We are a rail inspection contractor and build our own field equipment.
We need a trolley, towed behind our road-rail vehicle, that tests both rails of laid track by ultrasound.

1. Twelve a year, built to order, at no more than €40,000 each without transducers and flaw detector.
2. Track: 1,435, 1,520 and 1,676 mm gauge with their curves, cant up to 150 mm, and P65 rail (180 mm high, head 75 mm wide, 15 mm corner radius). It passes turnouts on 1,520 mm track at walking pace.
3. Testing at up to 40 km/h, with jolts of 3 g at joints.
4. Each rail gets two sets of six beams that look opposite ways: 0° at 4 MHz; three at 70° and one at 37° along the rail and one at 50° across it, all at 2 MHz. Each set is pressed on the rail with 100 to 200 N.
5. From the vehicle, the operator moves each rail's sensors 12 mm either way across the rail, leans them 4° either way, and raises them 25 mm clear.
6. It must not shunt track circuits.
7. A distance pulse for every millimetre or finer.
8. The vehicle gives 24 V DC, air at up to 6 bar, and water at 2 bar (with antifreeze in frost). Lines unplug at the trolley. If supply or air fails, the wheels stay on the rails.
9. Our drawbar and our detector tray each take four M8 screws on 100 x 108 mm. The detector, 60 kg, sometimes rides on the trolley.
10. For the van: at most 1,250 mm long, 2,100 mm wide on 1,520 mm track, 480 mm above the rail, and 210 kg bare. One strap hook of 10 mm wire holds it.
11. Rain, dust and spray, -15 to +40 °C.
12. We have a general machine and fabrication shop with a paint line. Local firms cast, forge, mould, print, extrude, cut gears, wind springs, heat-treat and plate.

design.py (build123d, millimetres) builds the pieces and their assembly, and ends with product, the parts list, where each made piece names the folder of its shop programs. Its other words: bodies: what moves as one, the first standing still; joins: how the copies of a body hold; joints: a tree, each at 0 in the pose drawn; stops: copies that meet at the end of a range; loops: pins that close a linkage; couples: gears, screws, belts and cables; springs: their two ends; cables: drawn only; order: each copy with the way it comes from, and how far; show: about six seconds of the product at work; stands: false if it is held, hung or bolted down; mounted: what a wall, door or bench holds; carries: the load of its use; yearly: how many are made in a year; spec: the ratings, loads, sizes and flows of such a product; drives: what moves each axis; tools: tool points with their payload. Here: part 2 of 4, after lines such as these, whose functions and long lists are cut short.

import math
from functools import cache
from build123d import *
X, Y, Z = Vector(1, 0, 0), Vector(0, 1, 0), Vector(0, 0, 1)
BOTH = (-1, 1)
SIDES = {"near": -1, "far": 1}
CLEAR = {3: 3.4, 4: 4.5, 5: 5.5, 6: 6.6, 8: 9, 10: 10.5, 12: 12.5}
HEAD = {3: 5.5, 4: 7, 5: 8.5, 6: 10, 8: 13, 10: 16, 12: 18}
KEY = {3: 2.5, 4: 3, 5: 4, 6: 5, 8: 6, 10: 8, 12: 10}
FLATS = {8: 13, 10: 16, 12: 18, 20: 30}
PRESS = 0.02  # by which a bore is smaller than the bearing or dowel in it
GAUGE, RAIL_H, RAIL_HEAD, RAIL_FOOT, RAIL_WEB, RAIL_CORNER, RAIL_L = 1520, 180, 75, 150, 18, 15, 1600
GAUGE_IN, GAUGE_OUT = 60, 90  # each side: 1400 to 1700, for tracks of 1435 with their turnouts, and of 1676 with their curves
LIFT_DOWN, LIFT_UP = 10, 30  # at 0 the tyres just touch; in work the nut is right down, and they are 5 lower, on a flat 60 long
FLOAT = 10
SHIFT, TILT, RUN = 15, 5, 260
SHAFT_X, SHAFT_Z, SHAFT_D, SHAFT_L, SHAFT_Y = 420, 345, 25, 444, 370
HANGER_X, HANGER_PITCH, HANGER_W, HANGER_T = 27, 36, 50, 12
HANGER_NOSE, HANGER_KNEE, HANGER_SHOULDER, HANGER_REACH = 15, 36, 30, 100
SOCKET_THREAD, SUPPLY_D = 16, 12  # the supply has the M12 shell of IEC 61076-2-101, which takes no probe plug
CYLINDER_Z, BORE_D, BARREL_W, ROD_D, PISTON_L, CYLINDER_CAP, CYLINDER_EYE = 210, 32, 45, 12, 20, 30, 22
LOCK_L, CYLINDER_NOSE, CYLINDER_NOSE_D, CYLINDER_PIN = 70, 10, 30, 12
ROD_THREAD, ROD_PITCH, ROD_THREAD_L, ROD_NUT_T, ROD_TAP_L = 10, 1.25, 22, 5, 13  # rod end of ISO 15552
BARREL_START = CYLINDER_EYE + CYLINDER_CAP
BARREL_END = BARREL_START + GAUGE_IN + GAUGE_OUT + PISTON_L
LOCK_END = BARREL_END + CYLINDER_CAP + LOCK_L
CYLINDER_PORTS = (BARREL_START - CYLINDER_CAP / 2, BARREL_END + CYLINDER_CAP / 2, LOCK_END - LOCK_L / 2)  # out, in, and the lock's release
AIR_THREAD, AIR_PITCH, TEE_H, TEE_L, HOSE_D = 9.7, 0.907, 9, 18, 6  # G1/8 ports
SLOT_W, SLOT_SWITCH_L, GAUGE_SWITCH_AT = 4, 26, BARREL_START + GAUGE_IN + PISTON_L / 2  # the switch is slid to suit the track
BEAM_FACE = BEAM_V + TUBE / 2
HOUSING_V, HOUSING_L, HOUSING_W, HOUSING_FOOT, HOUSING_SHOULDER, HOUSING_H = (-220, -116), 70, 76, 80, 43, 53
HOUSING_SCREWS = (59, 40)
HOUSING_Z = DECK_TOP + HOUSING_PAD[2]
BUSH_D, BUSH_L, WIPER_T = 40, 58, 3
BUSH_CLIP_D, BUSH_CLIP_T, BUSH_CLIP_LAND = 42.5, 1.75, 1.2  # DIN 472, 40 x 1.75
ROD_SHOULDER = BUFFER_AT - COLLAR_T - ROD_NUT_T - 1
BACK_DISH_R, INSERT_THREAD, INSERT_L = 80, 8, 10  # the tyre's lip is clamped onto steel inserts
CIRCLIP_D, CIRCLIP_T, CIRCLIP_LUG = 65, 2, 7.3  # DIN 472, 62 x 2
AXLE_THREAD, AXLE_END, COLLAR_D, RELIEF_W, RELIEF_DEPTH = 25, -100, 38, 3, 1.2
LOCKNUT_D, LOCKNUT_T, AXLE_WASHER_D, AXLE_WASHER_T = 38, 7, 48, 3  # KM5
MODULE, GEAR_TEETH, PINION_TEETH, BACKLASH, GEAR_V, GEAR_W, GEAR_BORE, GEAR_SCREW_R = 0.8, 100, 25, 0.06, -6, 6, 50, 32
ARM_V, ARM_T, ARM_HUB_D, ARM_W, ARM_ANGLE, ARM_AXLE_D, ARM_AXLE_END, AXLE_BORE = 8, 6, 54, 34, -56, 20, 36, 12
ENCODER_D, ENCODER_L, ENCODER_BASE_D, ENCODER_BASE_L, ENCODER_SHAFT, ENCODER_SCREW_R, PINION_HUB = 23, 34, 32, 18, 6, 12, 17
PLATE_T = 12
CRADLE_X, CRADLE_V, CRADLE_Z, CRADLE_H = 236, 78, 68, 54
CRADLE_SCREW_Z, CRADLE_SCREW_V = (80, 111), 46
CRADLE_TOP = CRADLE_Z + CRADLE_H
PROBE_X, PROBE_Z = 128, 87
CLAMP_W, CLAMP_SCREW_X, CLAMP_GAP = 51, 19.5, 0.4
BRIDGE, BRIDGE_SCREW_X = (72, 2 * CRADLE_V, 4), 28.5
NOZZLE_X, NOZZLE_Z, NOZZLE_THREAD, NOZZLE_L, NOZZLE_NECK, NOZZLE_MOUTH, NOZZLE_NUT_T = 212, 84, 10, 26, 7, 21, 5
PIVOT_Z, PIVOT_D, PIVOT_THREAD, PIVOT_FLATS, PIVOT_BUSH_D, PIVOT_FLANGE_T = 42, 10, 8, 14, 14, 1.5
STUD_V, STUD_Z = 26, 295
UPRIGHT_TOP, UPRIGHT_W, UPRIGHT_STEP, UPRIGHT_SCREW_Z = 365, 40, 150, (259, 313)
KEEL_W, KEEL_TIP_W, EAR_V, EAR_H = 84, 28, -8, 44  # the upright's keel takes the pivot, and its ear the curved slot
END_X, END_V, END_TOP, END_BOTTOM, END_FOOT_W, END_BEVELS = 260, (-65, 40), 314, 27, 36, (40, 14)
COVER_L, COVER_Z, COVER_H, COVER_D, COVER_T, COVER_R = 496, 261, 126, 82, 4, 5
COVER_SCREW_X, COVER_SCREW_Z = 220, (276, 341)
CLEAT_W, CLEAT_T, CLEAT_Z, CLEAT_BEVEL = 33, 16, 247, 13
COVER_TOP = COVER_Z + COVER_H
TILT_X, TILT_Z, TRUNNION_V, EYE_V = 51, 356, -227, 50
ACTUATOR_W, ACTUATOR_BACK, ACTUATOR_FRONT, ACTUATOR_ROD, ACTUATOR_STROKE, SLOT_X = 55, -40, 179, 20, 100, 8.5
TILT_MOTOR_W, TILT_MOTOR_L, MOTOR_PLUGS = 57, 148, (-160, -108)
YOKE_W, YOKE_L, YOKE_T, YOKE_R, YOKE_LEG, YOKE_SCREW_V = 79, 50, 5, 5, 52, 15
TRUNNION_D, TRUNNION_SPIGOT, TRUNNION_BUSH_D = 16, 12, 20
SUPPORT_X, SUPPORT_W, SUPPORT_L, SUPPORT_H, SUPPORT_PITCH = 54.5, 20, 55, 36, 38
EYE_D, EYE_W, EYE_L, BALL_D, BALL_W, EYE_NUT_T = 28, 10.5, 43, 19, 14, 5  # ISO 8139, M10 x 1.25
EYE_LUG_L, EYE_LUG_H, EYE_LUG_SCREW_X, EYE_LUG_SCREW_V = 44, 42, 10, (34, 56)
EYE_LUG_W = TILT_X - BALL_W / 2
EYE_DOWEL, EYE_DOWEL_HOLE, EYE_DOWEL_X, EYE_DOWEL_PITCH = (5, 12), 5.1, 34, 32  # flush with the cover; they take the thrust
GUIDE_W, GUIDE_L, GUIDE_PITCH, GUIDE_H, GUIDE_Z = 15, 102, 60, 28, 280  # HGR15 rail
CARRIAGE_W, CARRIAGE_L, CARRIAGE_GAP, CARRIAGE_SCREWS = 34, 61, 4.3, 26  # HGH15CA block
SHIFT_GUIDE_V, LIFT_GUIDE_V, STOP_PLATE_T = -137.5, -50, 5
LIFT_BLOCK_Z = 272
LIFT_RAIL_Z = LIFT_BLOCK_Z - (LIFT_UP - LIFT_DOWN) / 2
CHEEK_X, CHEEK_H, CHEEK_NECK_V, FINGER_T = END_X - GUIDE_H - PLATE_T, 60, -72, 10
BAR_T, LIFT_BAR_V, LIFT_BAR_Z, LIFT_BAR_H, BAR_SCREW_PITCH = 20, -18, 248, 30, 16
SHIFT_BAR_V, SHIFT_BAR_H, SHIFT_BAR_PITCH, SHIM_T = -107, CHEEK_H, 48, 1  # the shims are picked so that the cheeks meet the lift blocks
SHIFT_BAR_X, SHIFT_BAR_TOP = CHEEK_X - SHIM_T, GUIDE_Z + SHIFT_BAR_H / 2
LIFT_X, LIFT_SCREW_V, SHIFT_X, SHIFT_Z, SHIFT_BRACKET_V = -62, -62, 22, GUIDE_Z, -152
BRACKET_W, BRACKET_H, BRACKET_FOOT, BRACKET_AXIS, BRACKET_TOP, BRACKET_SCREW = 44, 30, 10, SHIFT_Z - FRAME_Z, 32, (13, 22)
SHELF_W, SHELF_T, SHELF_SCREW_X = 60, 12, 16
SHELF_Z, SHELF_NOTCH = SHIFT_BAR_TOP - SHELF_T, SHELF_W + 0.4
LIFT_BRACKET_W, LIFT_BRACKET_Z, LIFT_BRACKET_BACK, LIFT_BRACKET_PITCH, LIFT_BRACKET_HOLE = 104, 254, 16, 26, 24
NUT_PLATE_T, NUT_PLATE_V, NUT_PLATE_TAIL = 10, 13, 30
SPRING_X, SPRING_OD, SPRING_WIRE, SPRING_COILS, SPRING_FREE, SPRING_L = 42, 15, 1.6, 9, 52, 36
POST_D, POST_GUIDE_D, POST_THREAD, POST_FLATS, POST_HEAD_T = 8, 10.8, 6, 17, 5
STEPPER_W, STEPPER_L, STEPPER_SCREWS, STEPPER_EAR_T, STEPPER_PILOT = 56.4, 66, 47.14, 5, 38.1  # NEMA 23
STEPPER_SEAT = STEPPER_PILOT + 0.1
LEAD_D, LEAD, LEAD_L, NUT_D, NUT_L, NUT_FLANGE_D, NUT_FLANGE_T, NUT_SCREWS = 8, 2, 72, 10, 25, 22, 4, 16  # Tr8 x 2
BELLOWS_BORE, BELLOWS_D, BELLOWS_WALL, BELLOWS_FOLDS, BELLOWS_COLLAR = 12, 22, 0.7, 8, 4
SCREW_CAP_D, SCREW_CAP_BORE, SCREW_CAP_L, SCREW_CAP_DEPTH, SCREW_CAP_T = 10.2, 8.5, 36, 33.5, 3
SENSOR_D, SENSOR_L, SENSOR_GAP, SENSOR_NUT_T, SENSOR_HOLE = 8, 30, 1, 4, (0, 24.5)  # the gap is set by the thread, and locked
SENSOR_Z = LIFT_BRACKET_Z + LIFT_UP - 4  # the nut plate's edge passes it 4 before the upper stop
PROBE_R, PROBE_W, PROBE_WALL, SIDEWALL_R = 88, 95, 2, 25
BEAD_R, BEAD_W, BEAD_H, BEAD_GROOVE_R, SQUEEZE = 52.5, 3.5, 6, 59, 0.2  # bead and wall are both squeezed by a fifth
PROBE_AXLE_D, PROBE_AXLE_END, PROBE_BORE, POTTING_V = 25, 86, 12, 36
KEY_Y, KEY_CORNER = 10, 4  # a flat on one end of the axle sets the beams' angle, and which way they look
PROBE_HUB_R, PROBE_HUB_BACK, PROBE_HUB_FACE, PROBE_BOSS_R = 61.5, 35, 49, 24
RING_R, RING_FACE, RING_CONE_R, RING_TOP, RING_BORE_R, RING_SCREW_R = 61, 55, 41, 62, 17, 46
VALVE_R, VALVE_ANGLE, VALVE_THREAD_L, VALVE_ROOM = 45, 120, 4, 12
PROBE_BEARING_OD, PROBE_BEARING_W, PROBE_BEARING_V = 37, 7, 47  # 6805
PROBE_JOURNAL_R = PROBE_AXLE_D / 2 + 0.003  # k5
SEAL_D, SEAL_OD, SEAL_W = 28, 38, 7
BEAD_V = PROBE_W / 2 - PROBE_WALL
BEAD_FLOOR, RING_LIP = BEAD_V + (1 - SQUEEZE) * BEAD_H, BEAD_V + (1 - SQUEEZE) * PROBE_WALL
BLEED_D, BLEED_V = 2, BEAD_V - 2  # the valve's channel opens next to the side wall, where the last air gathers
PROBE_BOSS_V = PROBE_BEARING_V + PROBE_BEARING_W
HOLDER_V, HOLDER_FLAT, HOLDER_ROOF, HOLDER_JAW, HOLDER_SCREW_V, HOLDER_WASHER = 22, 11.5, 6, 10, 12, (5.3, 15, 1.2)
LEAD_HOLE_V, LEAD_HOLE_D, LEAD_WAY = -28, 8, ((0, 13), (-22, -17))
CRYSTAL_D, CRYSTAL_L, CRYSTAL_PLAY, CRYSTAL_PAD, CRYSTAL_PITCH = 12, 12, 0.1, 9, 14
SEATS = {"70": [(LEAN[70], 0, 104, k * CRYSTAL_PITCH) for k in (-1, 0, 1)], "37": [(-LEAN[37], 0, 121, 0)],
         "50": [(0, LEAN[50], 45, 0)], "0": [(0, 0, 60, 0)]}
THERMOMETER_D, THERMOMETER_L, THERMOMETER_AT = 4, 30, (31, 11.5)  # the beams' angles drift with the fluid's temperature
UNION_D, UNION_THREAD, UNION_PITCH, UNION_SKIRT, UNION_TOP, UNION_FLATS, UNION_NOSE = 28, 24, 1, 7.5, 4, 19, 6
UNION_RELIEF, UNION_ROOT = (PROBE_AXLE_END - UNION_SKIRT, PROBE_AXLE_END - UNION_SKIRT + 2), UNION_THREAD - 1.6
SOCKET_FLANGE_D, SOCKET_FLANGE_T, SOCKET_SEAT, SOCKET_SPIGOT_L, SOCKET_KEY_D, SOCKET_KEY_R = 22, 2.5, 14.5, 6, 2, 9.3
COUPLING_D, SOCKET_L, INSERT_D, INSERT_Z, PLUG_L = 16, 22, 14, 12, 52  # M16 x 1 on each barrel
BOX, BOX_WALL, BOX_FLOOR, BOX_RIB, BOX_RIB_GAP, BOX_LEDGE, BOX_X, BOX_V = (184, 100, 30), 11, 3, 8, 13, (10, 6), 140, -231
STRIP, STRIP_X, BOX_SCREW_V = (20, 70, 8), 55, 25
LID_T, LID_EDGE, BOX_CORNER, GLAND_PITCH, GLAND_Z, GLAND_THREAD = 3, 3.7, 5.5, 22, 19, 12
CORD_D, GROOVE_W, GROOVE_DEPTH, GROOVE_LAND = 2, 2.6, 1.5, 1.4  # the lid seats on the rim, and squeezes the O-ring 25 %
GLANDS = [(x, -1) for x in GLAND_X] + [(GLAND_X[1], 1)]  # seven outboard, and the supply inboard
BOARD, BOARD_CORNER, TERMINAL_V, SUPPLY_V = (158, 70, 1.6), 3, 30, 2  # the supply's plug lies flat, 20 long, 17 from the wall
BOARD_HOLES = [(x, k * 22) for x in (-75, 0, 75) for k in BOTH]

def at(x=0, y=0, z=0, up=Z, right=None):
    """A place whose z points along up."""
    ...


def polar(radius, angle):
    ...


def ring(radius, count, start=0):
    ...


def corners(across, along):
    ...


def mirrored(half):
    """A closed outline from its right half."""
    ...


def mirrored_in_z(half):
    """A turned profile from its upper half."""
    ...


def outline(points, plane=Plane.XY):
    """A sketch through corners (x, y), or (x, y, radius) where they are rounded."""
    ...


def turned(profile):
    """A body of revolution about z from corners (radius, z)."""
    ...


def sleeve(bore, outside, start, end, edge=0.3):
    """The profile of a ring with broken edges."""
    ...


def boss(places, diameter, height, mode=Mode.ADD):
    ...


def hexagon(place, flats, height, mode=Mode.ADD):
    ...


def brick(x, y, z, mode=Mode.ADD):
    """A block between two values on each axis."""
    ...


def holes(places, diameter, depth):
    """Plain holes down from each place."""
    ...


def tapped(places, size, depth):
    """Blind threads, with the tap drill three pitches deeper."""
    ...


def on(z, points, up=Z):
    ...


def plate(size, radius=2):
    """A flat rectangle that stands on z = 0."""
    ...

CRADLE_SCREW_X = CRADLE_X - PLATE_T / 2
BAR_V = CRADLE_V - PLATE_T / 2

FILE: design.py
def side_bar(keyed, nozzles):
    """Drawn with x along the rail and y up; the notches take the axle clamps, and the seat on the keyed side an axle's flat."""
    notch, half = CLAMP_W / 2 + 0.2, PROBE_AXLE_D / 2 + 0.02
    with BuildPart() as part:
        extrude(outline(mirrored([(PROBE_X - notch, CRADLE_Z), (PROBE_X - notch, PROBE_Z, 2.2), (PROBE_X + notch, PROBE_Z, 2.2),
                                  (PROBE_X + notch, CRADLE_Z),
                                  (CRADLE_X, CRADLE_Z), (CRADLE_X, CRADLE_TOP)])), PLATE_T / 2,
                both=True)  # round notch corners
        holes([at(-keyed * PROBE_X, PROBE_Z, PLATE_T / 2)], PROBE_AXLE_D, PLATE_T)
        extrude(outline(mirrored([(half, 0), (half, KEY_Y, KEY_CORNER)]), Plane((keyed * PROBE_X, PROBE_Z, 0))), PLATE_T / 2, both=True,
                mode=Mode.SUBTRACT)
        holes(on(PLATE_T / 2, [(k * CRADLE_SCREW_X, z) for k in BOTH for z in CRADLE_SCREW_Z]), CLEAR[5], PLATE_T)
        tapped([at(k * PROBE_X + j * CLAMP_SCREW_X, PROBE_Z, 0, -Y) for k in BOTH for j in BOTH], 5, 13)
        tapped([at(k * BRIDGE_SCREW_X, CRADLE_TOP, 0, Y) for k in BOTH], 4, 10)
        if nozzles:
            holes(on(PLATE_T / 2, [(k * NOZZLE_X, NOZZLE_Z) for k in BOTH]), NOZZLE_THREAD, PLATE_T)
    return part.part


def make_outer_bar():
    return side_bar(1, False)


def make_inner_bar():
    return side_bar(-1, True)


def make_end_bar():
    half = CRADLE_V - PLATE_T
    with BuildPart() as part:
        brick((-half, half), (CRADLE_Z, CRADLE_TOP), (-PLATE_T / 2, PLATE_T / 2))
        holes(on(PLATE_T / 2, [(k * CRADLE_SCREW_V, z) for k in BOTH for z in CRADLE_SCREW_Z]), 6, PLATE_T)
        tapped([at(k * half, z, 0, k * X) for k in BOTH for z in CRADLE_SCREW_Z], 5, 10)
    return part.part


def make_axle_clamp():
    """The gap to the side bar lets its two screws squeeze the axle."""
    bottom = CRADLE_Z - PROBE_Z
    with BuildPart() as part:
        extrude(outline(mirrored([(CLAMP_W / 2, bottom), (CLAMP_W / 2, -CLAMP_GAP, 2)])), PLATE_T / 2, both=True)
        holes([at(z=PLATE_T / 2)], PROBE_AXLE_D, PLATE_T)
        holes([at(k * CLAMP_SCREW_X, bottom, 0, -Y) for k in BOTH], CLEAR[5], -bottom)
    return part.part


BRIDGE_SCREWS = corners(2 * BRIDGE_SCREW_X, 2 * BAR_V)


def make_bridge_plate():
    with BuildPart() as part:
        plate(BRIDGE, 1)
        holes(on(BRIDGE[2], BRIDGE_SCREWS), CLEAR[4], BRIDGE[2])
    return part.part


STUD_R = math.hypot(STUD_V, STUD_Z - PIVOT_Z)
STUD_ANGLE = math.degrees(math.atan2(STUD_Z - PIVOT_Z, STUD_V))
CLEAT_V = CRADLE_V - CLEAT_T / 2


def make_upright():
    """Drawn with x outward and y up. The ends of the curved slot stop the tilt."""
    post, heel = CRADLE_V - UPRIGHT_W, -CRADLE_V + 3
    ear = [(EAR_V, STUD_Z + EAR_H / 2, 4), (EAR_V, STUD_Z - EAR_H / 4, 4), (post, STUD_Z - EAR_H / 2, 6)]
    keel = mirrored([(-KEEL_W / 2, CRADLE_Z, 6), (-KEEL_TIP_W / 2, END_BOTTOM, 4)])
    with BuildPart() as part:
        extrude(outline([(CRADLE_V, CRADLE_Z), (CRADLE_V, UPRIGHT_TOP, 2), (post, UPRIGHT_TOP, 2), *ear, (post, UPRIGHT_STEP, 6),
                         (heel, UPRIGHT_STEP, 2), (heel, CRADLE_Z), *keel]), PLATE_T / 2, both=True)
        with BuildSketch():
            SlotArc(CenterArc((0, PIVOT_Z), STUD_R, STUD_ANGLE - TILT + 0.04, 2 * TILT - 0.08, mode=Mode.PRIVATE), PIVOT_D + 0.4)
        extrude(amount=PLATE_T / 2, both=True, mode=Mode.SUBTRACT)
        holes([at(0, PIVOT_Z, PLATE_T / 2)], PIVOT_BUSH_D, PLATE_T)
        holes(on(PLATE_T / 2, [(k * CRADLE_SCREW_V, z) for k in BOTH for z in CRADLE_SCREW_Z] + [(CLEAT_V, z) for z in UPRIGHT_SCREW_Z]),
              CLEAR[6], PLATE_T)
    return part.part


LIFT_BAR_SCREW_Z = [LIFT_BAR_Z + LIFT_BAR_H / 2 + k * BAR_SCREW_PITCH / 2 for k in BOTH]
LIFT_RAIL_SCREW_Z = [LIFT_RAIL_Z + k * GUIDE_PITCH / 2 for k in BOTH]
PIVOTS = [(0, PIVOT_Z), (STUD_V, STUD_Z)]


def make_end_plate():
    back, front = END_V
    with BuildPart() as part:
        extrude(outline([(front, END_BOTTOM + END_BEVELS[1], 2), (front, END_TOP, 1), (back, END_TOP, 1),
                         (back, END_BOTTOM + END_BEVELS[0], 2),
                         (-END_FOOT_W / 2, END_BOTTOM, 2), (END_FOOT_W / 2, END_BOTTOM, 2)]), PLATE_T / 2, both=True)
        holes(on(PLATE_T / 2, PIVOTS), PIVOT_THREAD, PLATE_T)
        holes(on(PLATE_T / 2, [(LIFT_GUIDE_V, z) for z in LIFT_RAIL_SCREW_Z]), 4, PLATE_T)
        holes(on(PLATE_T / 2, [(LIFT_BAR_V, z) for z in LIFT_BAR_SCREW_Z]), CLEAR[6], PLATE_T)
    return part.part


PIVOT_COLLAR = END_X - CRADLE_X - PLATE_T - PIVOT_FLANGE_T - 0.2


def make_pivot_pin():
    """Screwed into the end plate by its hexagon; also the stud that runs in the curved slot."""
    r, thread, end = PIVOT_D / 2 - 0.025, PIVOT_THREAD / 2, PIVOT_COLLAR + PIVOT_FLANGE_T + PLATE_T
    with BuildPart() as part:
        turned([(0, 0.5 - PLATE_T), (thread - 0.9, 0.5 - PLATE_T), (thread, 1.4 - PLATE_T), (thread, -2.5), (thread - 0.9, -2.5),
                (thread - 0.9, 0),
                (r, 0), (r, end - 0.6), (r - 0.6, end), (0, end)])
        hexagon(at(), PIVOT_FLATS, PIVOT_COLLAR)
    return part.part


def flanged_bush(bore, outside, length):
    r, flange = outside / 2 + 0.015, outside / 2 + 2
    with BuildPart() as part:
        turned([(bore / 2, -length + 0.3), (bore / 2 + 0.3, -length), (r - 0.5, -length), (r, -length + 0.8), (r, 0), (flange, 0),
                (flange, PIVOT_FLANGE_T), (bore / 2 + 0.4, PIVOT_FLANGE_T), (bore / 2, PIVOT_FLANGE_T - 0.4)])
    return part.part


def make_pivot_bush():
    return flanged_bush(PIVOT_D, PIVOT_BUSH_D, PLATE_T)


def make_trunnion_bush():
    return flanged_bush(TRUNNION_D, TRUNNION_BUSH_D, SUPPORT_W)


def make_cover_cleat():
    """Joins the cover to an upright; x runs from the upright toward the middle."""
    with BuildPart() as part:
        extrude(outline([(0, CLEAT_Z), (CLEAT_W - CLEAT_BEVEL, CLEAT_Z), (CLEAT_W, CLEAT_Z + CLEAT_BEVEL),
                         (CLEAT_W, UPRIGHT_TOP), (0, UPRIGHT_TOP)]), CLEAT_T / 2, both=True)
        holes(on(CLEAT_T / 2, [(CRADLE_X - COVER_SCREW_X, z) for z in COVER_SCREW_Z]), 6, CLEAT_T)
        tapped([at(0, z, 0, -X) for z in UPRIGHT_SCREW_Z], 6, 15)
    return part.part


EYE_DOWELS = [(EYE_DOWEL_X, k * EYE_DOWEL_PITCH / 2) for k in BOTH]


def cover(hand):
    """The top beam of the cradle, lying on its face; the flange stands up."""
    t, r = COVER_T, COVER_R
    with BuildPart() as part:
        extrude(outline([(0, 0), (COVER_H, 0, r + t), (COVER_H, COVER_D), (COVER_H - t, COVER_D), (COVER_H - t, t, r), (0, t)], Plane.YZ),
                COVER_L / 2, both=True)
        holes(on(t, [(k * COVER_SCREW_X, z - COVER_Z) for k in BOTH for z in COVER_SCREW_Z]), CLEAR[6], t)
        holes([at(hand * EYE_LUG_SCREW_X, COVER_H, CRADLE_V + t - v, Y) for v in EYE_LUG_SCREW_V], CLEAR[5], t)
        holes([at(hand * x, COVER_H, CRADLE_V + t - EYE_V - v, Y) for x, v in EYE_DOWELS], EYE_DOWEL_HOLE, t)
    return part.part


def make_near_cover():
    return cover(SIDES["near"])


def make_far_cover():
    return cover(SIDES["far"])


def make_eye_lug():
    """Under the cover's flange, tapped to suit either side; takes the rod eye of the tilt cylinder"""
    with BuildPart() as part:
        brick((0, EYE_LUG_W), (-EYE_LUG_L / 2, EYE_LUG_L / 2), (-EYE_LUG_H, 0))
        tapped(on(0, [(EYE_LUG_SCREW_X, k * (v - EYE_V)) for v in EYE_LUG_SCREW_V for k in BOTH]), 5, 14)
        tapped([at(EYE_LUG_W, 0, TILT_Z - COVER_TOP + COVER_T, X)], 10, 23)
        holes(on(0, EYE_DOWELS), EYE_DOWEL[0] - PRESS, EYE_DOWEL[1] - COVER_T + 1)
        holes(on(0, EYE_DOWELS), EYE_DOWEL[0] - 0.3, EYE_DOWEL[1])
    return part.part


YOKE_AXIS = YOKE_T + ACTUATOR_W / 2
YOKE_SCREWS = corners(2 * SLOT_X, 2 * YOKE_SCREW_V)


def make_yoke():
    """Lying on its back, legs up."""
    w, t = YOKE_W / 2, YOKE_T
    with BuildPart() as part:
        extrude(outline([(-w, 0, YOKE_R + t), (w, 0, YOKE_R + t), (w, YOKE_LEG), (w - t, YOKE_LEG), (w - t, t, YOKE_R), (t - w, t, YOKE_R),
                         (t - w, YOKE_LEG), (-w, YOKE_LEG)], Plane.XZ), YOKE_L / 2, both=True)
        holes(on(t, YOKE_SCREWS), CLEAR[4], t)
        holes([at(k * w, 0, YOKE_AXIS, k * X) for k in BOTH], TRUNNION_SPIGOT, t)
    return part.part


def make_trunnion():
    """Welded into a leg of the yoke."""
    r, spigot = TRUNNION_D / 2 - 0.025, TRUNNION_SPIGOT / 2 - 0.05
    collar, end = SUPPORT_X - SUPPORT_W / 2 - PIVOT_FLANGE_T - YOKE_W / 2 - 0.2, SUPPORT_X + SUPPORT_W / 2 - YOKE_W / 2 - 1
    with BuildPart() as part:
        turned([(0, -YOKE_T), (spigot - 0.5, -YOKE_T), (spigot, 0.5 - YOKE_T), (spigot, 0), (r + 3, 0), (r + 3, collar), (r, collar),
                (r, end - 0.8), (r - 0.8, end), (0, end)])
    return part.part


def make_trunnion_support():
    with BuildPart() as part:
        Box(SUPPORT_L, SUPPORT_H, SUPPORT_W)
        holes([at(z=SUPPORT_W / 2)], TRUNNION_BUSH_D, SUPPORT_W)
        screws = [at(k * SUPPORT_PITCH / 2, SUPPORT_H / 2, 0, Y) for k in BOTH]
        holes(screws, CLEAR[6], SUPPORT_H)
        holes(screws, 11, 6)
    return part.part


# ======== Cross slide
CHEEK_SCREWS = [(v + a, z + b) for v, z in ((SHIFT_GUIDE_V, GUIDE_Z), (LIFT_GUIDE_V, LIFT_BLOCK_Z))
                for a, b in corners(CARRIAGE_SCREWS, CARRIAGE_SCREWS)]
SHIFT_BAR_SCREW_Z = [SHIFT_Z + k * SHIFT_BAR_PITCH / 2 for k in BOTH]
STEPPER_HOLES = corners(STEPPER_SCREWS, STEPPER_SCREWS)
NUT_HOLES, SPRING_POSTS = ([(k * x, 0) for k in BOTH] for x in (NUT_SCREWS / 2, SPRING_X))
LIFT_BRACKET_SCREW_X, LIFT_BRACKET_SCREW_Z = [k * LIFT_BRACKET_PITCH for k in (-1, 0, 1)], LIFT_BRACKET_Z + PLATE_T / 2


def make_cheek():
    """Joins a shift block to a lift block. Its tail stops on the side beam, and its two fingers stop the lift bar."""
    tail, throat, tip = BEAM_FACE + SHIFT, LIFT_BAR_V - BAR_T / 2 - 3, LIFT_BAR_V + 4
    lower, upper = ([(tail, GUIDE_Z + k * CHEEK_H / 2, 3), (CHEEK_NECK_V, GUIDE_Z + k * CHEEK_H / 2, 6),
                     (LIFT_GUIDE_V, end + k * FINGER_T, 6),
                     (tip, end + k * FINGER_T, 2), (tip, end), (throat, end, 2)]
                    for k, end in zip(BOTH, (LIFT_BAR_Z - LIFT_DOWN, LIFT_BAR_Z + LIFT_BAR_H + LIFT_UP)))
    with BuildPart() as part:
        extrude(outline(lower + upper[::-1]), PLATE_T / 2, both=True)
        holes(on(PLATE_T / 2, CHEEK_SCREWS), CLEAR[4], PLATE_T)
        holes(on(PLATE_T / 2, [(SHIFT_BAR_V, z) for z in SHIFT_BAR_SCREW_Z]), CLEAR[6], PLATE_T)
    return part.part


def make_lift_bar():
    with BuildPart() as part:
        brick((-END_X, END_X), (LIFT_BAR_Z, LIFT_BAR_Z + LIFT_BAR_H), (-BAR_T / 2, BAR_T / 2))
        holes(on(BAR_T / 2, [(LIFT_X + x, LIFT_BRACKET_SCREW_Z) for x in LIFT_BRACKET_SCREW_X]), CLEAR[6], BAR_T)
        tapped([at(k * END_X, z, 0, k * X) for k in BOTH for z in LIFT_BAR_SCREW_Z], 6, 15)
    return part.part


def make_shift_bar():
    """Carries the shift motor on its face, and the lift motor's shelf in its notch."""
    notch = SHELF_NOTCH / 2
    with BuildPart() as part:
        brick((-SHIFT_BAR_X, SHIFT_BAR_X), (SHIFT_BAR_TOP - SHIFT_BAR_H, SHIFT_BAR_TOP), (-BAR_T / 2, BAR_T / 2))
        brick((LIFT_X - notch, LIFT_X + notch), (SHELF_Z, SHIFT_BAR_TOP), (-BAR_T / 2, BAR_T / 2), Mode.SUBTRACT)
        holes([at(SHIFT_X, SHIFT_Z, BAR_T / 2)], STEPPER_SEAT, BAR_T)
        holes(on(BAR_T / 2, [(SHIFT_X + a, SHIFT_Z + b) for a, b in STEPPER_HOLES]), 5, BAR_T)
        holes([at(LIFT_X, SENSOR_Z, BAR_T / 2)], SENSOR_D, BAR_T)
        tapped([at(LIFT_X + k * SHELF_SCREW_X, SHELF_Z, 0, Y) for k in BOTH], 6, 15)
        tapped([at(k * SHIFT_BAR_X, z, 0, k * X) for k in BOTH for z in SHIFT_BAR_SCREW_Z], 6, 15)
    return part.part


def make_bar_shim():
    with BuildPart() as part:
        plate((BAR_T, SHIFT_BAR_H, SHIM_T), 1)
        holes(on(SHIM_T, [(0, z - SHIFT_Z) for z in SHIFT_BAR_SCREW_Z]), CLEAR[6], SHIM_T)
    return part.part


def make_motor_shelf():
    back = SHIFT_BAR_V - LIFT_SCREW_V
    with BuildPart() as part:
        extrude(outline(mirrored([(SHELF_W / 2, back - BAR_T / 2, 3), (SHELF_W / 2, SHELF_W / 2, 3)])), SHELF_T)
        holes([at(z=SHELF_T)], STEPPER_SEAT, SHELF_T)
        holes(on(SHELF_T, STEPPER_HOLES), 5, SHELF_T)
        holes(on(SHELF_T, [(k * SHELF_SCREW_X, back) for k in BOTH]), CLEAR[6], SHELF_T)
    return part.part


def make_nut_bracket():
    """About the shift screw; its foot lies toward -y."""
    foot, half = BRACKET_FOOT - BRACKET_AXIS, BRACKET_W / 2
    with BuildPart() as part:
        brick((-half, half), (-BRACKET_AXIS, BRACKET_TOP), (0, PLATE_T))
        brick((-half, half), (-BRACKET_AXIS, foot), (0, BRACKET_H))
        holes([at(z=PLATE_T)], NUT_D + 0.2, PLATE_T)
        holes(on(PLATE_T, NUT_HOLES), 3, PLATE_T)
        holes(on(PLATE_T, [SENSOR_HOLE]), SENSOR_D, PLATE_T)
        holes([at(k * BRACKET_SCREW[0], -BRACKET_AXIS, BRACKET_SCREW[1], -Y) for k in BOTH], 6, BRACKET_FOOT)
    return part.part


def make_lift_bracket():
    """About the lift screw. It rests on the nut plate, and rides up on the spring posts where the rail lifts the probes."""
    front = LIFT_BAR_V - BAR_T / 2 - LIFT_SCREW_V
    with BuildPart() as part:
        extrude(outline(mirrored([(LIFT_BRACKET_W / 2, -LIFT_BRACKET_BACK, 6), (LIFT_BRACKET_W / 2, front)])), PLATE_T)
        holes([at(z=PLATE_T)], LIFT_BRACKET_HOLE, PLATE_T)
        holes(on(PLATE_T, SPRING_POSTS), POST_D + 0.2, PLATE_T)
        tapped([at(x, front, PLATE_T / 2, Y) for x in LIFT_BRACKET_SCREW_X], 6, 17)
    return part.part


def make_nut_plate():
    """Carries the lift nut and the spring posts; its tail trips the home switch."""
    half = LIFT_BRACKET_W / 2
    with BuildPart() as part:
        extrude(outline(mirrored([(10, -NUT_PLATE_TAIL, 3), (24, -NUT_PLATE_V, 6), (half, -NUT_PLATE_V, 6), (half, NUT_PLATE_V, 6)])),
                NUT_PLATE_T)
        holes([at(z=NUT_PLATE_T)], NUT_D + 0.2, NUT_PLATE_T)
        holes(on(NUT_PLATE_T, NUT_HOLES), 3, NUT_PLATE_T)
        holes(on(NUT_PLATE_T, SPRING_POSTS), POST_THREAD, NUT_PLATE_T)
    return part.part


POST_HEAD_Z = PLATE_T + SPRING_L


def make_spring_post():
    """Its shoulder ends the carrier's float, and its head seats the spring."""
    thread, end, shoulder = POST_THREAD / 2, 0.5 - NUT_PLATE_T, PLATE_T + FLOAT
    with BuildPart() as part:
        turned([(0, end), (thread - 0.7, end), (thread, end + 0.7), (thread, -2), (thread - 0.7, -2), (thread - 0.7, 0), (POST_D / 2, 0),
                (POST_D / 2, shoulder), (POST_GUIDE_D / 2, shoulder), (POST_GUIDE_D / 2, POST_HEAD_Z), (0, POST_HEAD_Z)])
        hexagon(at(z=POST_HEAD_Z), POST_FLATS, POST_HEAD_T)
    return part.part


def make_lift_spring():
    with BuildPart() as part:
        boss([at()], SPRING_OD, SPRING_L)
        holes([at(z=SPRING_L)], SPRING_OD - 2 * SPRING_WIRE, SPRING_L)
    return part.part


def make_screw_cap():
    """Held on a lead nut by the nut's screws; the free end of the screw runs in it"""
    r, flange = SCREW_CAP_D / 2, NUT_FLANGE_D / 2
    with BuildPart() as part:
        turned([(0, 0), (flange, 0), (flange, SCREW_CAP_T - 0.4), (flange - 0.4, SCREW_CAP_T), (r, SCREW_CAP_T), (r, SCREW_CAP_L - 0.5),
                (r - 0.5, SCREW_CAP_L), (0, SCREW_CAP_L)])
        holes([at(up=-Z)], SCREW_CAP_BORE, SCREW_CAP_DEPTH)
        holes(on(SCREW_CAP_T, NUT_HOLES), CLEAR[3], SCREW_CAP_T)
    return part.part


# ======== Wheel probe
def make_probe_tyre():
    """A polyurethane membrane; its beads are drawn as moulded, before the rings squeeze them."""
    w, bead, top = PROBE_W / 2, BEAD_R + BEAD_W, BEAD_V + BEAD_H
    half = [(PROBE_R - PROBE_WALL, BEAD_V, SIDEWALL_R - PROBE_WALL), (BEAD_R, BEAD_V), (BEAD_R, top, 1.2), (bead, top, 1.2), (bead, w, 0.5),
            (PROBE_R, w, SIDEWALL_R)]
    with BuildPart() as part:
        turned(mirrored_in_z(half))
    return part.part


VALVE_AT = polar(VALVE_R, VALVE_ANGLE)

def make_probe_hub():
    """The seal sits between the fluid and the bearing"""
    seal, seat, web = SEAL_OD / 2, (PROBE_BEARING_OD - PRESS) / 2, PROBE_HUB_BACK + SEAL_W + 1
    with BuildPart() as part:
        turned([(seal + 0.8, PROBE_HUB_BACK), (PROBE_HUB_R, PROBE_HUB_BACK, 4), (PROBE_HUB_R, BEAD_V, 0.5), (BEAD_R, BEAD_V),
                (BEAD_R, PROBE_HUB_FACE - 0.5), (BEAD_R - 0.5, PROBE_HUB_FACE), (PROBE_BOSS_R - 0.03, PROBE_HUB_FACE),
                (PROBE_BOSS_R - 0.03, PROBE_BOSS_V - 0.7), (PROBE_BOSS_R - 0.5, PROBE_BOSS_V - 0.2), (seat + 0.5, PROBE_BOSS_V - 0.2),
                (seat, PROBE_BOSS_V - 0.7), (seat, PROBE_BEARING_V), (RING_BORE_R, PROBE_BEARING_V), (RING_BORE_R, web), (seal, web),
                (seal, PROBE_HUB_BACK + 0.8)])
        tapped(on(PROBE_HUB_FACE, ring(RING_SCREW_R, 6, 30)), 4, 8)
        tapped(on(PROBE_HUB_FACE, [VALVE_AT]), 5, VALVE_THREAD_L + 3)
        holes([Rot(0, 0, VALVE_ANGLE) * at(PROBE_HUB_R, 0, BLEED_V, X)], BLEED_D, PROBE_HUB_R - VALVE_R)
    return part.part


def make_clamp_ring():
    """Its groove squeezes a bead, and its lip the wall, against the hub's shoulder. It also keeps the bearing in."""
    with BuildPart() as part:
        turned([(RING_BORE_R, RING_TOP), (RING_BORE_R + 5, RING_TOP), (RING_CONE_R, RING_FACE + 1), (RING_CONE_R, RING_FACE),
                (RING_R - 2, RING_FACE), (RING_R, RING_FACE - 2), (RING_R, RING_LIP, 0.5), (BEAD_GROOVE_R, RING_LIP),
                (BEAD_GROOVE_R, BEAD_FLOOR), (BEAD_R, BEAD_FLOOR), (BEAD_R, PROBE_HUB_FACE), (PROBE_BOSS_R + 0.5, PROBE_HUB_FACE),
                (PROBE_BOSS_R, PROBE_HUB_FACE + 0.5), (PROBE_BOSS_R, PROBE_BOSS_V), (RING_BORE_R, PROBE_BOSS_V)])
        holes(on(PROBE_HUB_FACE, ring(RING_SCREW_R, 6, 30), -Z), CLEAR[4], RING_FACE - PROBE_HUB_FACE)
        holes(on(PROBE_HUB_FACE, [VALVE_AT], -Z), VALVE_ROOM, RING_TOP - PROBE_HUB_FACE)
    return part.part


AXLE_FLATS = [(KEY_Y, (CRADLE_V - PLATE_T - 0.5, CRADLE_V + 0.5)), (HOLDER_FLAT, (-HOLDER_V - 0.3, HOLDER_V + 0.3))]
HOLDER_SCREWS = [at(0, HOLDER_FLAT, k * HOLDER_SCREW_V, Y) for k in BOTH]
AXLE_ENDS = [Rot(0, turn, 0) * at(z=PROBE_AXLE_END) for turn in (0, 180)]
THERMOMETER_SEAT = at(*THERMOMETER_AT, -HOLDER_V, -Z)


def make_probe_axle():
    """Its two flats are parallel: one for the side bar, one for the holder. y is up.

    It is bored for the leads. Epoxy potting closes the cross holes and the middle of the bore against the fluid; the ends stay open,
    and hold the slack by which a socket is drawn out to be soldered."""
    r, track, thread, seat = PROBE_JOURNAL_R, SEAL_D / 2, UNION_THREAD / 2, SOCKET_SEAT / 2
    (shoulder, start), end, floor = UNION_RELIEF, PROBE_AXLE_END, PROBE_AXLE_END - SOCKET_SPIGOT_L - 2
    half = [(track, PROBE_BEARING_V - 1.5), (track - 0.5, PROBE_BEARING_V), (r, PROBE_BEARING_V), (r, shoulder - 1), (thread, shoulder),
            (UNION_ROOT / 2, shoulder), (UNION_ROOT / 2, start), (thread, start), (thread, end - 0.7), (thread - 0.7, end),
            (seat + 0.3, end), (seat, end - 0.8), (seat, floor), (PROBE_BORE / 2, floor)]
    with BuildPart() as part:
        turned(mirrored_in_z(half))
        for height, span in AXLE_FLATS:
            brick((-track, track), (height, track), span, Mode.SUBTRACT)
        holes([at(0, track, LEAD_HOLE_V, Y)], LEAD_HOLE_D, track)
        holes(HOLDER_SCREWS, 5, HOLDER_FLAT)
        holes([place * at(0, -SOCKET_KEY_R) for place in AXLE_ENDS], SOCKET_KEY_D + 0.1, SOCKET_KEY_D + 1)
    return part.part


def make_union_nut():
    """About the end of a probe axle. It turns round the socket's barrel, and presses its flange on the axle."""
    r, bore, core, top = UNION_D / 2, COUPLING_D / 2 + 0.1, (UNION_THREAD - UNION_PITCH) / 2, UNION_TOP + UNION_NOSE
    with BuildPart() as part:
        turned([(core, -UNION_SKIRT), (r - 0.4, -UNION_SKIRT), (r, 0.4 - UNION_SKIRT), (r, UNION_TOP - 1), (r - 1, UNION_TOP),
                (bore, UNION_TOP), (bore, SOCKET_FLANGE_T), (core, SOCKET_FLANGE_T)])
        hexagon(at(z=UNION_TOP), UNION_FLATS, UNION_NOSE)
        holes([at(z=top)], 2 * bore, UNION_NOSE)
        holes([at(z=-UNION_SKIRT, up=-Z)], UNION_THREAD, UNION_SKIRT)
    return part.part


def make_probe_spacer():
    """Takes the fluid's thrust from a bearing to the side bar."""
    with BuildPart() as part:
        turned(sleeve(PROBE_AXLE_D + 0.1, SEAL_D + 0.5, 0, CRADLE_V - PLATE_T - PROBE_BOSS_V - 0.1))
    return part.part


def seat(along, across, path, v):
    """The face of a transducer that looks at the point where the tyre meets the rail."""
    lean = Rot(across, 0, -along) * at(0, path, 0, Y)
    return Pos(0, -PROBE_R, v) * lean


def pad(lean, path):
    """The corners of the block round a seat, in the plane of its lean: inner and outer at the face, then outer and inner at the back."""
    along, across = Vector(polar(1, 90 - lean)), Vector(polar(math.copysign(CRYSTAL_PAD, lean), -lean))
    spots = (along * (path + back) + across * side - Y * PROBE_R for back, side in ((0, -1), (0, 1), (CRYSTAL_L, 1), (CRYSTAL_L, -1)))
    return [(spot.X, spot.Y) for spot in spots]


def make_transducer_holder():
    """Slides onto the axle's flat from the side. Each transducer lies flush in an open face, from which bubbles run off"""
    steep, shallow, side, straight = (SEATS[beam][0] for beam in ("70", "37", "50", "0"))
    r, roof, floor = SEAL_D / 2 + 0.1, HOLDER_FLAT + HOLDER_ROOF, straight[2] - PROBE_R
    ear = pad(side[1], side[2])
    with BuildPart() as part:
        extrude(outline([(-HOLDER_JAW, floor), (2 * HOLDER_JAW, floor, 3), (2 * r, 4, 3), *pad(steep[0], steep[2]), (2 * r, roof),
                         (-r, roof, 6), *pad(shallow[0], shallow[2])[::-1], (-2 * HOLDER_JAW, HOLDER_FLAT), (r, HOLDER_FLAT), (r, -r),
                         (-HOLDER_JAW, -r)]), HOLDER_V, both=True)
        extrude(outline([*ear, (ear[3][0], floor), (ear[0][0], floor)], Plane.ZY), CRYSTAL_PAD, both=True)
        boss([seat(*s) for seats in SEATS.values() for s in seats], CRYSTAL_D + CRYSTAL_PLAY, CRYSTAL_L + 3, Mode.SUBTRACT)
        holes([place * Pos(0, 0, HOLDER_ROOF) for place in HOLDER_SCREWS], CLEAR[5], HOLDER_ROOF)
        holes([THERMOMETER_SEAT], THERMOMETER_D + CRYSTAL_PLAY, 2 * HOLDER_V)
        brick(*LEAD_WAY, (-HOLDER_V, HOLDER_V), Mode.SUBTRACT)  # way of the lower leads
    return part.part


# ======== Junction box
BOX_SCREWS = corners(2 * STRIP_X, 2 * BOX_SCREW_V)
LID_SCREWS = corners(BOX[0] - 2 * LID_EDGE, 76) + corners(3 * GLAND_PITCH, BOX[1] - 2 * LID_EDGE)


def box_room(beyond=0):
    """Length, width and corner of the box's inside, or of a line that far out in its rim."""
    return BOX[0] - 2 * (BOX_WALL - beyond), BOX[1] - 2 * (BOX_WALL - beyond), BOX_CORNER + beyond


def make_junction_box():
    """Standing on its floor; it hangs floor up."""
    length, width, height = BOX
    with BuildPart() as part:
        plate(BOX, 6)
        with BuildSketch(Plane.XY.offset(BOX_FLOOR + BOX_LEDGE[1])):
            RectangleRounded(*box_room())
        extrude(amount=height, mode=Mode.SUBTRACT)
        with BuildSketch(Plane.XY.offset(height - GROOVE_DEPTH)):
            RectangleRounded(*box_room(GROOVE_LAND + GROOVE_W))
            RectangleRounded(*box_room(GROOVE_LAND), mode=Mode.SUBTRACT)
        extrude(amount=GROOVE_DEPTH, mode=Mode.SUBTRACT)
        with BuildSketch(Plane.XY.offset(BOX_FLOOR)):
            bay = length / 2 - BOX_WALL - BOX_LEDGE[0] - BOX_RIB / 2
            with GridLocations(bay + BOX_RIB, 0, 2, 1):
                RectangleRounded(bay, width - 2 * BOX_WALL, BOX_CORNER)
            with Locations((0, BOX_WALL - width / 2)):
                Rectangle(bay, BOX_RIB_GAP, align=(Align.CENTER, Align.MIN))  # the rib ends short of the connectors' pins
        extrude(amount=height, mode=Mode.SUBTRACT)
        holes(on(BOX_FLOOR, BOX_SCREWS), CLEAR[5], BOX_FLOOR)
        tapped(on(BOX_FLOOR + BOX_LEDGE[1], BOARD_HOLES), 3, 5.2)
        tapped(on(height, LID_SCREWS), 3, 8)
        holes([at(x, k * width / 2, GLAND_Z, k * Y) for x, k in GLANDS], GLAND_THREAD, BOX_WALL)
    return part.part


def make_lid_seal():
    """An O-ring as it lies in its groove, before the lid squeezes it."""
    with BuildSketch() as groove:
        RectangleRounded(*box_room(GROOVE_LAND + GROOVE_W / 2))
    path = groove.wire()
    with BuildPart() as part:
        with BuildSketch(Plane(path @ 0, z_dir=path % 0)) as cord:
            Circle(CORD_D / 2)
        sweep(cord.sketch, path)
    return part.part


def make_box_lid():
    with BuildPart() as part:
        plate((BOX[0] + 3, BOX[1] + 3, LID_T), 7.5)
        holes(on(LID_T, LID_SCREWS), CLEAR[3], LID_T)
    return part.part


def make_drive_board():
    with BuildPart() as part:
        plate(BOARD, BOARD_CORNER)
        holes(on(BOARD[2], BOARD_HOLES), 3.2, BOARD[2])
    return part.part


# ======== Bought parts
def make_rail():
    head, web = RAIL_HEAD / 2, RAIL_WEB / 2
    with BuildPart() as part:
        extrude(outline(mirrored([(RAIL_FOOT / 2, 0), (RAIL_FOOT / 2, 11, 4), (web, 28, 20), (web, RAIL_H - 43, 12), (head, RAIL_H - 36, 3),
                                  (head, RAIL_H, RAIL_CORNER)]), Plane.YZ), RAIL_L / 2, both=True)
    return part.part


def shank(size, length):
    return [(0, -length), (size / 2 - 0.1 * size, -length), (size / 2, 0.1 * size - length)]


@cache
def make_cap_screw(size, length):
    r = HEAD[size] / 2
    with BuildPart() as part:
        turned([*shank(size, length), (size / 2, 0), (r, 0), (r, 0.9 * size), (r - 0.1 * size, size), (0, size)])
        hexagon(at(z=size / 2), KEY[size], size, Mode.SUBTRACT)
    return part.part


@cache
def make_button_screw(size, length):
    r, height = {3: 2.85, 5: 4.75, 6: 5.25}[size], 0.55 * size
    with BuildPart() as part:
        turned([*shank(size, length), (size / 2, 0), (r, 0), (r, height, 0.8 * height), (0, height)])
        hexagon(at(z=height / 3), KEY[size] * 0.8, size, Mode.SUBTRACT)
    return part.part


def make_countersunk_screw(size, length):
    with BuildPart() as part:
        turned([*shank(size, length), (size / 2, -0.62 * size), (1.12 * size, 0), (0, 0)])
        hexagon(at(z=-size / 2), KEY[size] * 0.8, size, Mode.SUBTRACT)
    return part.part


def make_set_screw(size, length):
    with BuildPart() as part:
        turned([*shank(size, length), (size / 2, 0), (0, 0)])
        hexagon(at(z=-size / 2), size / 2, size, Mode.SUBTRACT)
    return part.part


def make_dowel(size, length):
    with BuildPart() as part:
        boss([at()], size, length)
        chamfer(part.edges().filter_by(GeomType.CIRCLE), 0.4)
    return part.part


def make_tyre_insert():
    """Threaded inside and outside; it is screwed in flush, and its adhesive locks it."""
    with BuildPart() as part:
        turned([*shank(INSERT_THREAD, INSERT_L), (INSERT_THREAD / 2, 0), (0, 0)])
        holes([at()], 5, INSERT_L)
    return part.part


def make_nut(size, height, collar=0):
    with BuildPart() as part:
        hexagon(at(), FLATS[size], height)
        boss([at()], FLATS[size] - 1.5, height + collar)
        holes([at(z=height + collar)], size, height + collar)
    return part.part


@cache
def make_ring(bore, outside, width):
    """Washers, rings of bearings, seals."""
    with BuildPart() as part:
        turned(sleeve(bore, outside, 0, width, 0.3))
    return part.part


def make_locknut():
    with BuildPart() as part:
        turned(sleeve(AXLE_THREAD, LOCKNUT_D, 0, LOCKNUT_T, 0.6))
        with PolarLocations(LOCKNUT_D / 2, 4):
            Box(4, 5, 2 * LOCKNUT_T, mode=Mode.SUBTRACT)
    return part.part


def circlip(outside, width, lug, thick):
    """An internal retaining ring as fitted, with its two eyes toward +y."""
    r, gap = outside / 2, outside / 10
    eyes = [(k * (gap + lug / 2), math.sqrt((r - lug / 2 - 0.1) ** 2 - (gap + lug / 2) ** 2)) for k in BOTH]
    with BuildPart() as part:
        boss([at()], outside, thick)
        holes([at(0, width / 4, thick)], outside - 1.5 * width, thick)
        brick((-gap - lug / 2, gap + lug / 2), (0, r), (0, thick), Mode.SUBTRACT)
        boss(on(0, eyes), lug, thick)
        holes(on(thick, eyes), lug / 3, thick)
    return part.part


def make_circlip():
    return circlip(CIRCLIP_D, 5.5, CIRCLIP_LUG, CIRCLIP_T)


def make_housing_clip():
    return circlip(BUSH_CLIP_D, 3.9, 5.8, BUSH_CLIP_T)


def make_bearing_housing():
    axis = SHAFT_Z - HOUSING_Z
    with BuildPart() as part:
        extrude(outline(mirrored([(6, 0), (7, 2), (14, 2), (15, 0), (HOUSING_FOOT / 2, 0), (HOUSING_FOOT / 2, 13), (HOUSING_W / 2, 16),
                                  (HOUSING_W / 2, HOUSING_SHOULDER, 1), (22, HOUSING_SHOULDER), (11, HOUSING_H, 3)]), Plane.XZ),
                HOUSING_L / 2, both=True)
        holes([at(0, HOUSING_L / 2, axis, Y)], BUSH_D, HOUSING_L)
        holes([at(0, k * (HOUSING_L / 2 - BUSH_CLIP_LAND), axis, k * Y) for k in BOTH], BUSH_CLIP_D, BUSH_CLIP_T + 0.1)
        holes(on(HOUSING_SHOULDER, corners(*HOUSING_SCREWS)), CLEAR[6], HOUSING_SHOULDER)
        holes([at(HOUSING_W / 2, 0, axis, X)], 3, HOUSING_W / 2)
    return part.part


def make_grease_nipple():
    with BuildPart() as part:
        turned([(0, -4), (1.5, -4), (1.5, 0), (3, 0), (3, 3), (1.8, 4), (1.8, 6), (2.8, 7.5, 1), (1.5, 10), (0, 10)])
    return part.part


CYLINDER_PORT_SEATS = [at(0, -BARREL_W / 2, z, -Y) for z in CYLINDER_PORTS]


def make_gauge_cylinder():
    """About its rear pivot, with the rod toward +z and its ports toward -y."""
    eye, half = HANGER_X - HANGER_T / 2, BARREL_W / 2
    with BuildPart() as part:
        extrude(outline(mirrored([(HANGER_NOSE, -HANGER_NOSE, 10), (HANGER_NOSE, CYLINDER_EYE)]), Plane.YZ), eye, both=True)
        with BuildSketch(Plane.XY.offset(CYLINDER_EYE)):
            RectangleRounded(BARREL_W, BARREL_W, 5)
        extrude(amount=LOCK_END - CYLINDER_EYE)
        boss([at(z=LOCK_END)], CYLINDER_NOSE_D, CYLINDER_NOSE)
        for k in BOTH:
            brick((k * half, k * (half - SLOT_W)), (-SLOT_W / 2, SLOT_W / 2), (BARREL_START, BARREL_END), Mode.SUBTRACT)
        holes([at(z=BARREL_END)], BORE_D, BARREL_END - BARREL_START)
        holes([at(z=LOCK_END + CYLINDER_NOSE)], ROD_D + 0.06, LOCK_END + CYLINDER_NOSE - BARREL_END)
        holes([at(eye, 0, 0, X)], CYLINDER_PIN + 0.1, 2 * eye)
        holes(CYLINDER_PORT_SEATS, AIR_THREAD, 8)
        holes(CYLINDER_PORT_SEATS, 5, half)
        holes([at(z=BARREL_START), at(z=BARREL_END, up=-Z)], ROD_D + 4, CYLINDER_CAP / 2 + 4)
    return part.part


def make_gauge_piston():
    start = BARREL_START + GAUGE_IN
    with BuildPart() as part:
        boss([at(z=start)], BORE_D - 0.06, PISTON_L)
        boss([at(z=start)], ROD_D, ROD_SHOULDER - start)
        boss([at(z=ROD_SHOULDER)], ROD_THREAD, ROD_THREAD_L)
    return part.part


def make_slot_switch():
    """Senses the magnet of a piston from a slot in the barrel, to whose floor it is clamped; its lead leaves toward +y."""
    with BuildPart() as part:
        plate((SLOT_W - 0.1, SLOT_SWITCH_L, 2 * SLOT_W), 1)
    return part.part


SCREW_NUT_Y, SCREW_NUT_L = 70, 45
ROD_END = EYE_V - EYE_L - EYE_NUT_T - TRUNNION_V


def make_tilt_cylinder():
    """Electric cylinder with its in-line motor, about the trunnions."""
    half, motor, tail = ACTUATOR_W / 2, TILT_MOTOR_W / 2, ACTUATOR_BACK - TILT_MOTOR_L
    with BuildPart() as part:
        with BuildSketch(Plane.XZ.offset(-ACTUATOR_FRONT)):
            RectangleRounded(ACTUATOR_W, ACTUATOR_W, 3)
        extrude(amount=ACTUATOR_FRONT - ACTUATOR_BACK)
        for x, z in corners(2 * SLOT_X, ACTUATOR_W):
            brick((x - SLOT_W / 2, x + SLOT_W / 2), (YOKE_L / 2 + 2, ACTUATOR_FRONT - 10), (z - SLOT_W, z + SLOT_W), Mode.SUBTRACT)
        with BuildSketch(Plane.XZ.offset(-ACTUATOR_BACK)):
            RectangleRounded(TILT_MOTOR_W, TILT_MOTOR_W, 3)
        extrude(amount=TILT_MOTOR_L)
        for x, z in corners(TILT_MOTOR_W, TILT_MOTOR_W):
            brick((x - 8, x + 8), (tail, ACTUATOR_BACK - 30), (z - 8, z + 8), Mode.SUBTRACT)
        boss([at(x, ACTUATOR_BACK - 30, z, -Y) for x, z in corners(TILT_MOTOR_W - 9, TILT_MOTOR_W - 9)], 6, 4)
        holes([at(x, tail, z, -Y) for x, z in corners(32, 48)], 3.5, 2)
        holes([at(0, tail, 0, -Y)], 14, 1)
        holes([at(x, ACTUATOR_FRONT, z, Y) for x, z in corners(42, 42)], 7, 6)
        holes([at(0, SCREW_NUT_Y + SCREW_NUT_L + ACTUATOR_STROKE / 2, 0, Y)], 30, ACTUATOR_STROKE + SCREW_NUT_L)
        holes([at(0, ACTUATOR_FRONT, 0, Y)], ACTUATOR_ROD + 0.06, 20)
        holes([at(x, y, k * half, k * Z) for x, y in YOKE_SCREWS for k in BOTH], 4, 9)
        boss([at(motor, y, 0, X) for y in MOTOR_PLUGS], 12, 6)
    return part.part


def make_tilt_rod():
    with BuildPart() as part:
        boss([at(0, SCREW_NUT_Y, 0, Y)], 29.94, SCREW_NUT_L)
        boss([at(0, SCREW_NUT_Y, 0, Y)], ACTUATOR_ROD, ROD_END - SCREW_NUT_Y)
        boss([at(0, ROD_END, 0, Y)], 10, 20)
    return part.part


def make_motor_plug():
    with BuildPart() as part:
        turned([(0, 0), (7, 0), (7, 12, 1), (0, 12)])
    return part.part


def make_rod_eye():
    """About the ball, whose pin lies along z; the shank points to -y."""
    with BuildPart() as part:
        Cylinder(EYE_D / 2, EYE_W)
        brick((-7, 7), (-25, 0), (-EYE_W / 2, EYE_W / 2))
        boss([at(0, -EYE_L, 0, Y)], 15, EYE_L - 23)
        hexagon(at(0, -EYE_L, 0, Y), 17, 7)
        Sphere(BALL_D / 2 + 0.03, mode=Mode.SUBTRACT)
        holes([at(0, -EYE_L, 0, -Y)], 10, 18)
    return part.part


def make_eye_ball():
    with BuildPart() as part:
        Sphere(BALL_D / 2)
        Box(BALL_D, BALL_D, BALL_W, mode=Mode.INTERSECT)
        holes([at(z=BALL_W / 2)], 10.05, BALL_W)
    return part.part


def guide_section(play):
    w = GUIDE_W / 2 + play
    return mirrored([(w, 0), (w, 7), (w - 1.5, 8.5), (w - 1.5, 10.5), (w, 12), (w, GUIDE_W + play)])


def make_guide_rail():
    with BuildPart() as part:
        extrude(outline(guide_section(0), Plane.YZ), GUIDE_L / 2, both=True)
        screws = on(GUIDE_W, [(k * GUIDE_PITCH / 2, 0) for k in BOTH])
        holes(screws, CLEAR[4], GUIDE_W)
        holes(screws, 7.5, 5.3)
    return part.part


def make_guide_block():
    with BuildPart() as part:
        brick((-CARRIAGE_L / 2, CARRIAGE_L / 2), (-CARRIAGE_W / 2, CARRIAGE_W / 2), (CARRIAGE_GAP, GUIDE_H))
        extrude(outline(guide_section(0.03), Plane.YZ), CARRIAGE_L / 2, both=True, mode=Mode.SUBTRACT)
        holes(on(GUIDE_H, corners(CARRIAGE_SCREWS, CARRIAGE_SCREWS)), 4, 5)
    return part.part


def make_stepper():
    """Its face lies on z = 0, and its screw points to -z."""
    with BuildPart() as part:
        plate((STEPPER_W, STEPPER_W, STEPPER_L), 4)
        for x, y in corners(STEPPER_W, STEPPER_W):
            brick((x - 10, x + 10), (y - 10, y + 10), (STEPPER_EAR_T, STEPPER_L), Mode.SUBTRACT)
        boss([at(up=-Z)], STEPPER_PILOT, 1.6)
        holes([at(z=-2, up=-Z)], LEAD_D + 0.06, 38)
        holes([at(z=10, up=-Z)], 22.4, 22)
        holes(on(STEPPER_EAR_T, STEPPER_HOLES), 5.2, STEPPER_EAR_T)
    return part.part


def make_lead_screw():
    """The motor's rotor, whose shaft is the screw."""
    with BuildPart() as part:
        turned([*shank(LEAD_D, LEAD_L), (LEAD_D / 2, 10.05), (11, 10.05), (11, 31.95), (LEAD_D / 2, 31.95), (LEAD_D / 2, 35.5), (0, 35.5)])
    return part.part


def make_lead_nut():
    with BuildPart() as part:
        boss([at()], NUT_FLANGE_D, NUT_FLANGE_T)
        boss([at(z=NUT_FLANGE_T - NUT_L)], NUT_D, NUT_L)
        holes([at(z=NUT_FLANGE_T)], LEAD_D + 0.06, NUT_L)
        holes(on(NUT_FLANGE_T, NUT_HOLES), CLEAR[3], NUT_FLANGE_T)
    return part.part


def make_bellows(length):
    """Its collar sits in a motor's seat. It is longer when free, so its lip, at z = 0, follows the face that it presses on."""
    bore, collar, wall = BELLOWS_BORE / 2, length - BELLOWS_COLLAR, BELLOWS_WALL
    rise = (collar - wall) / (2 * BELLOWS_FOLDS)
    inside = [(BELLOWS_D / 2 - wall if k % 2 else bore, wall + k * rise) for k in range(2 * BELLOWS_FOLDS + 1)]
    with BuildPart() as part:
        turned([(bore, 0), (BELLOWS_D / 2, 0), (BELLOWS_D / 2, wall), *[(r + wall, z) for r, z in inside],
                (STEPPER_SEAT / 2 + 0.1, collar), (STEPPER_SEAT / 2 + 0.1, length), (bore, length), *inside[:0:-1], inside[0]])
    return part.part


def make_end_switch():
    """Inductive; it senses at z = 0."""
    with BuildPart() as part:
        turned([*shank(SENSOR_D, SENSOR_L), (SENSOR_D / 2, 0), (0, 0)])
    return part.part


def make_encoder():
    with BuildPart() as part:
        turned([(0, -2), (5.97, -2), (5.97, 0), (ENCODER_BASE_D / 2, 0), (ENCODER_BASE_D / 2, ENCODER_BASE_L, 1),
                (ENCODER_D / 2, ENCODER_BASE_L), (ENCODER_D / 2, ENCODER_L - 1), (ENCODER_D / 2 - 1, ENCODER_L), (0, ENCODER_L)])
        holes([at(z=-2, up=-Z)], ENCODER_SHAFT + 0.04, 22)
        holes([at(z=12, up=-Z)], 16, 3)
        holes([at(0, k * ENCODER_SCREW_R, 0, -Z) for k in BOTH], 3, 5)
    return part.part


def make_encoder_shaft():
    r, end = ENCODER_SHAFT / 2 - 0.01, GEAR_V - ARM_V - ARM_T
    with BuildPart() as part:
        turned([(0, end), (r, end), (r, 12.05), (7.5, 12.05), (7.5, 14.95), (r, 14.95), (r, 19.5), (0, 19.5)])
        brick((r - 0.5, r), (-r, r), (end, -ARM_T), Mode.SUBTRACT)
    return part.part


def make_transducer():
    with BuildPart() as part:
        turned([(0, 0), (CRYSTAL_D / 2, 0), (CRYSTAL_D / 2, CRYSTAL_L), (0, CRYSTAL_L)])
    return part.part


def make_valve():
    with BuildPart() as part:
        turned([*shank(5, VALVE_THREAD_L), (2.5, 0), (4, 0), (4, 2), (3, 2), (3, 9), (0, 9)])
        hexagon(at(z=2), 7, 4)
    return part.part


def make_thermometer():
    """Its lead leaves at z = 0."""
    with BuildPart() as part:
        turned([*shank(THERMOMETER_D, THERMOMETER_L), (THERMOMETER_D / 2, 0), (0, 0)])
    return part.part


def socket_barrel(start):
    """From the flange of a round socket to the floor of the bore that holds its insert."""
    r, bore = COUPLING_D / 2, INSERT_D / 2
    return [(r, start), (r, SOCKET_L - 0.5), (r - 0.5, SOCKET_L), (bore, SOCKET_L), (bore, INSERT_Z), (0, INSERT_Z)]


def make_socket():
    """Round panel socket, M16 x 1.5; its leads are soldered from behind once it is screwed in."""
    with BuildPart() as part:
        turned([(0, -8), (SOCKET_THREAD / 2, -8), (SOCKET_THREAD / 2, 0), (14, 0), (14, 3), (13, 4), *socket_barrel(4)])
        hexagon(at(z=4), 21, 6)
    return part.part
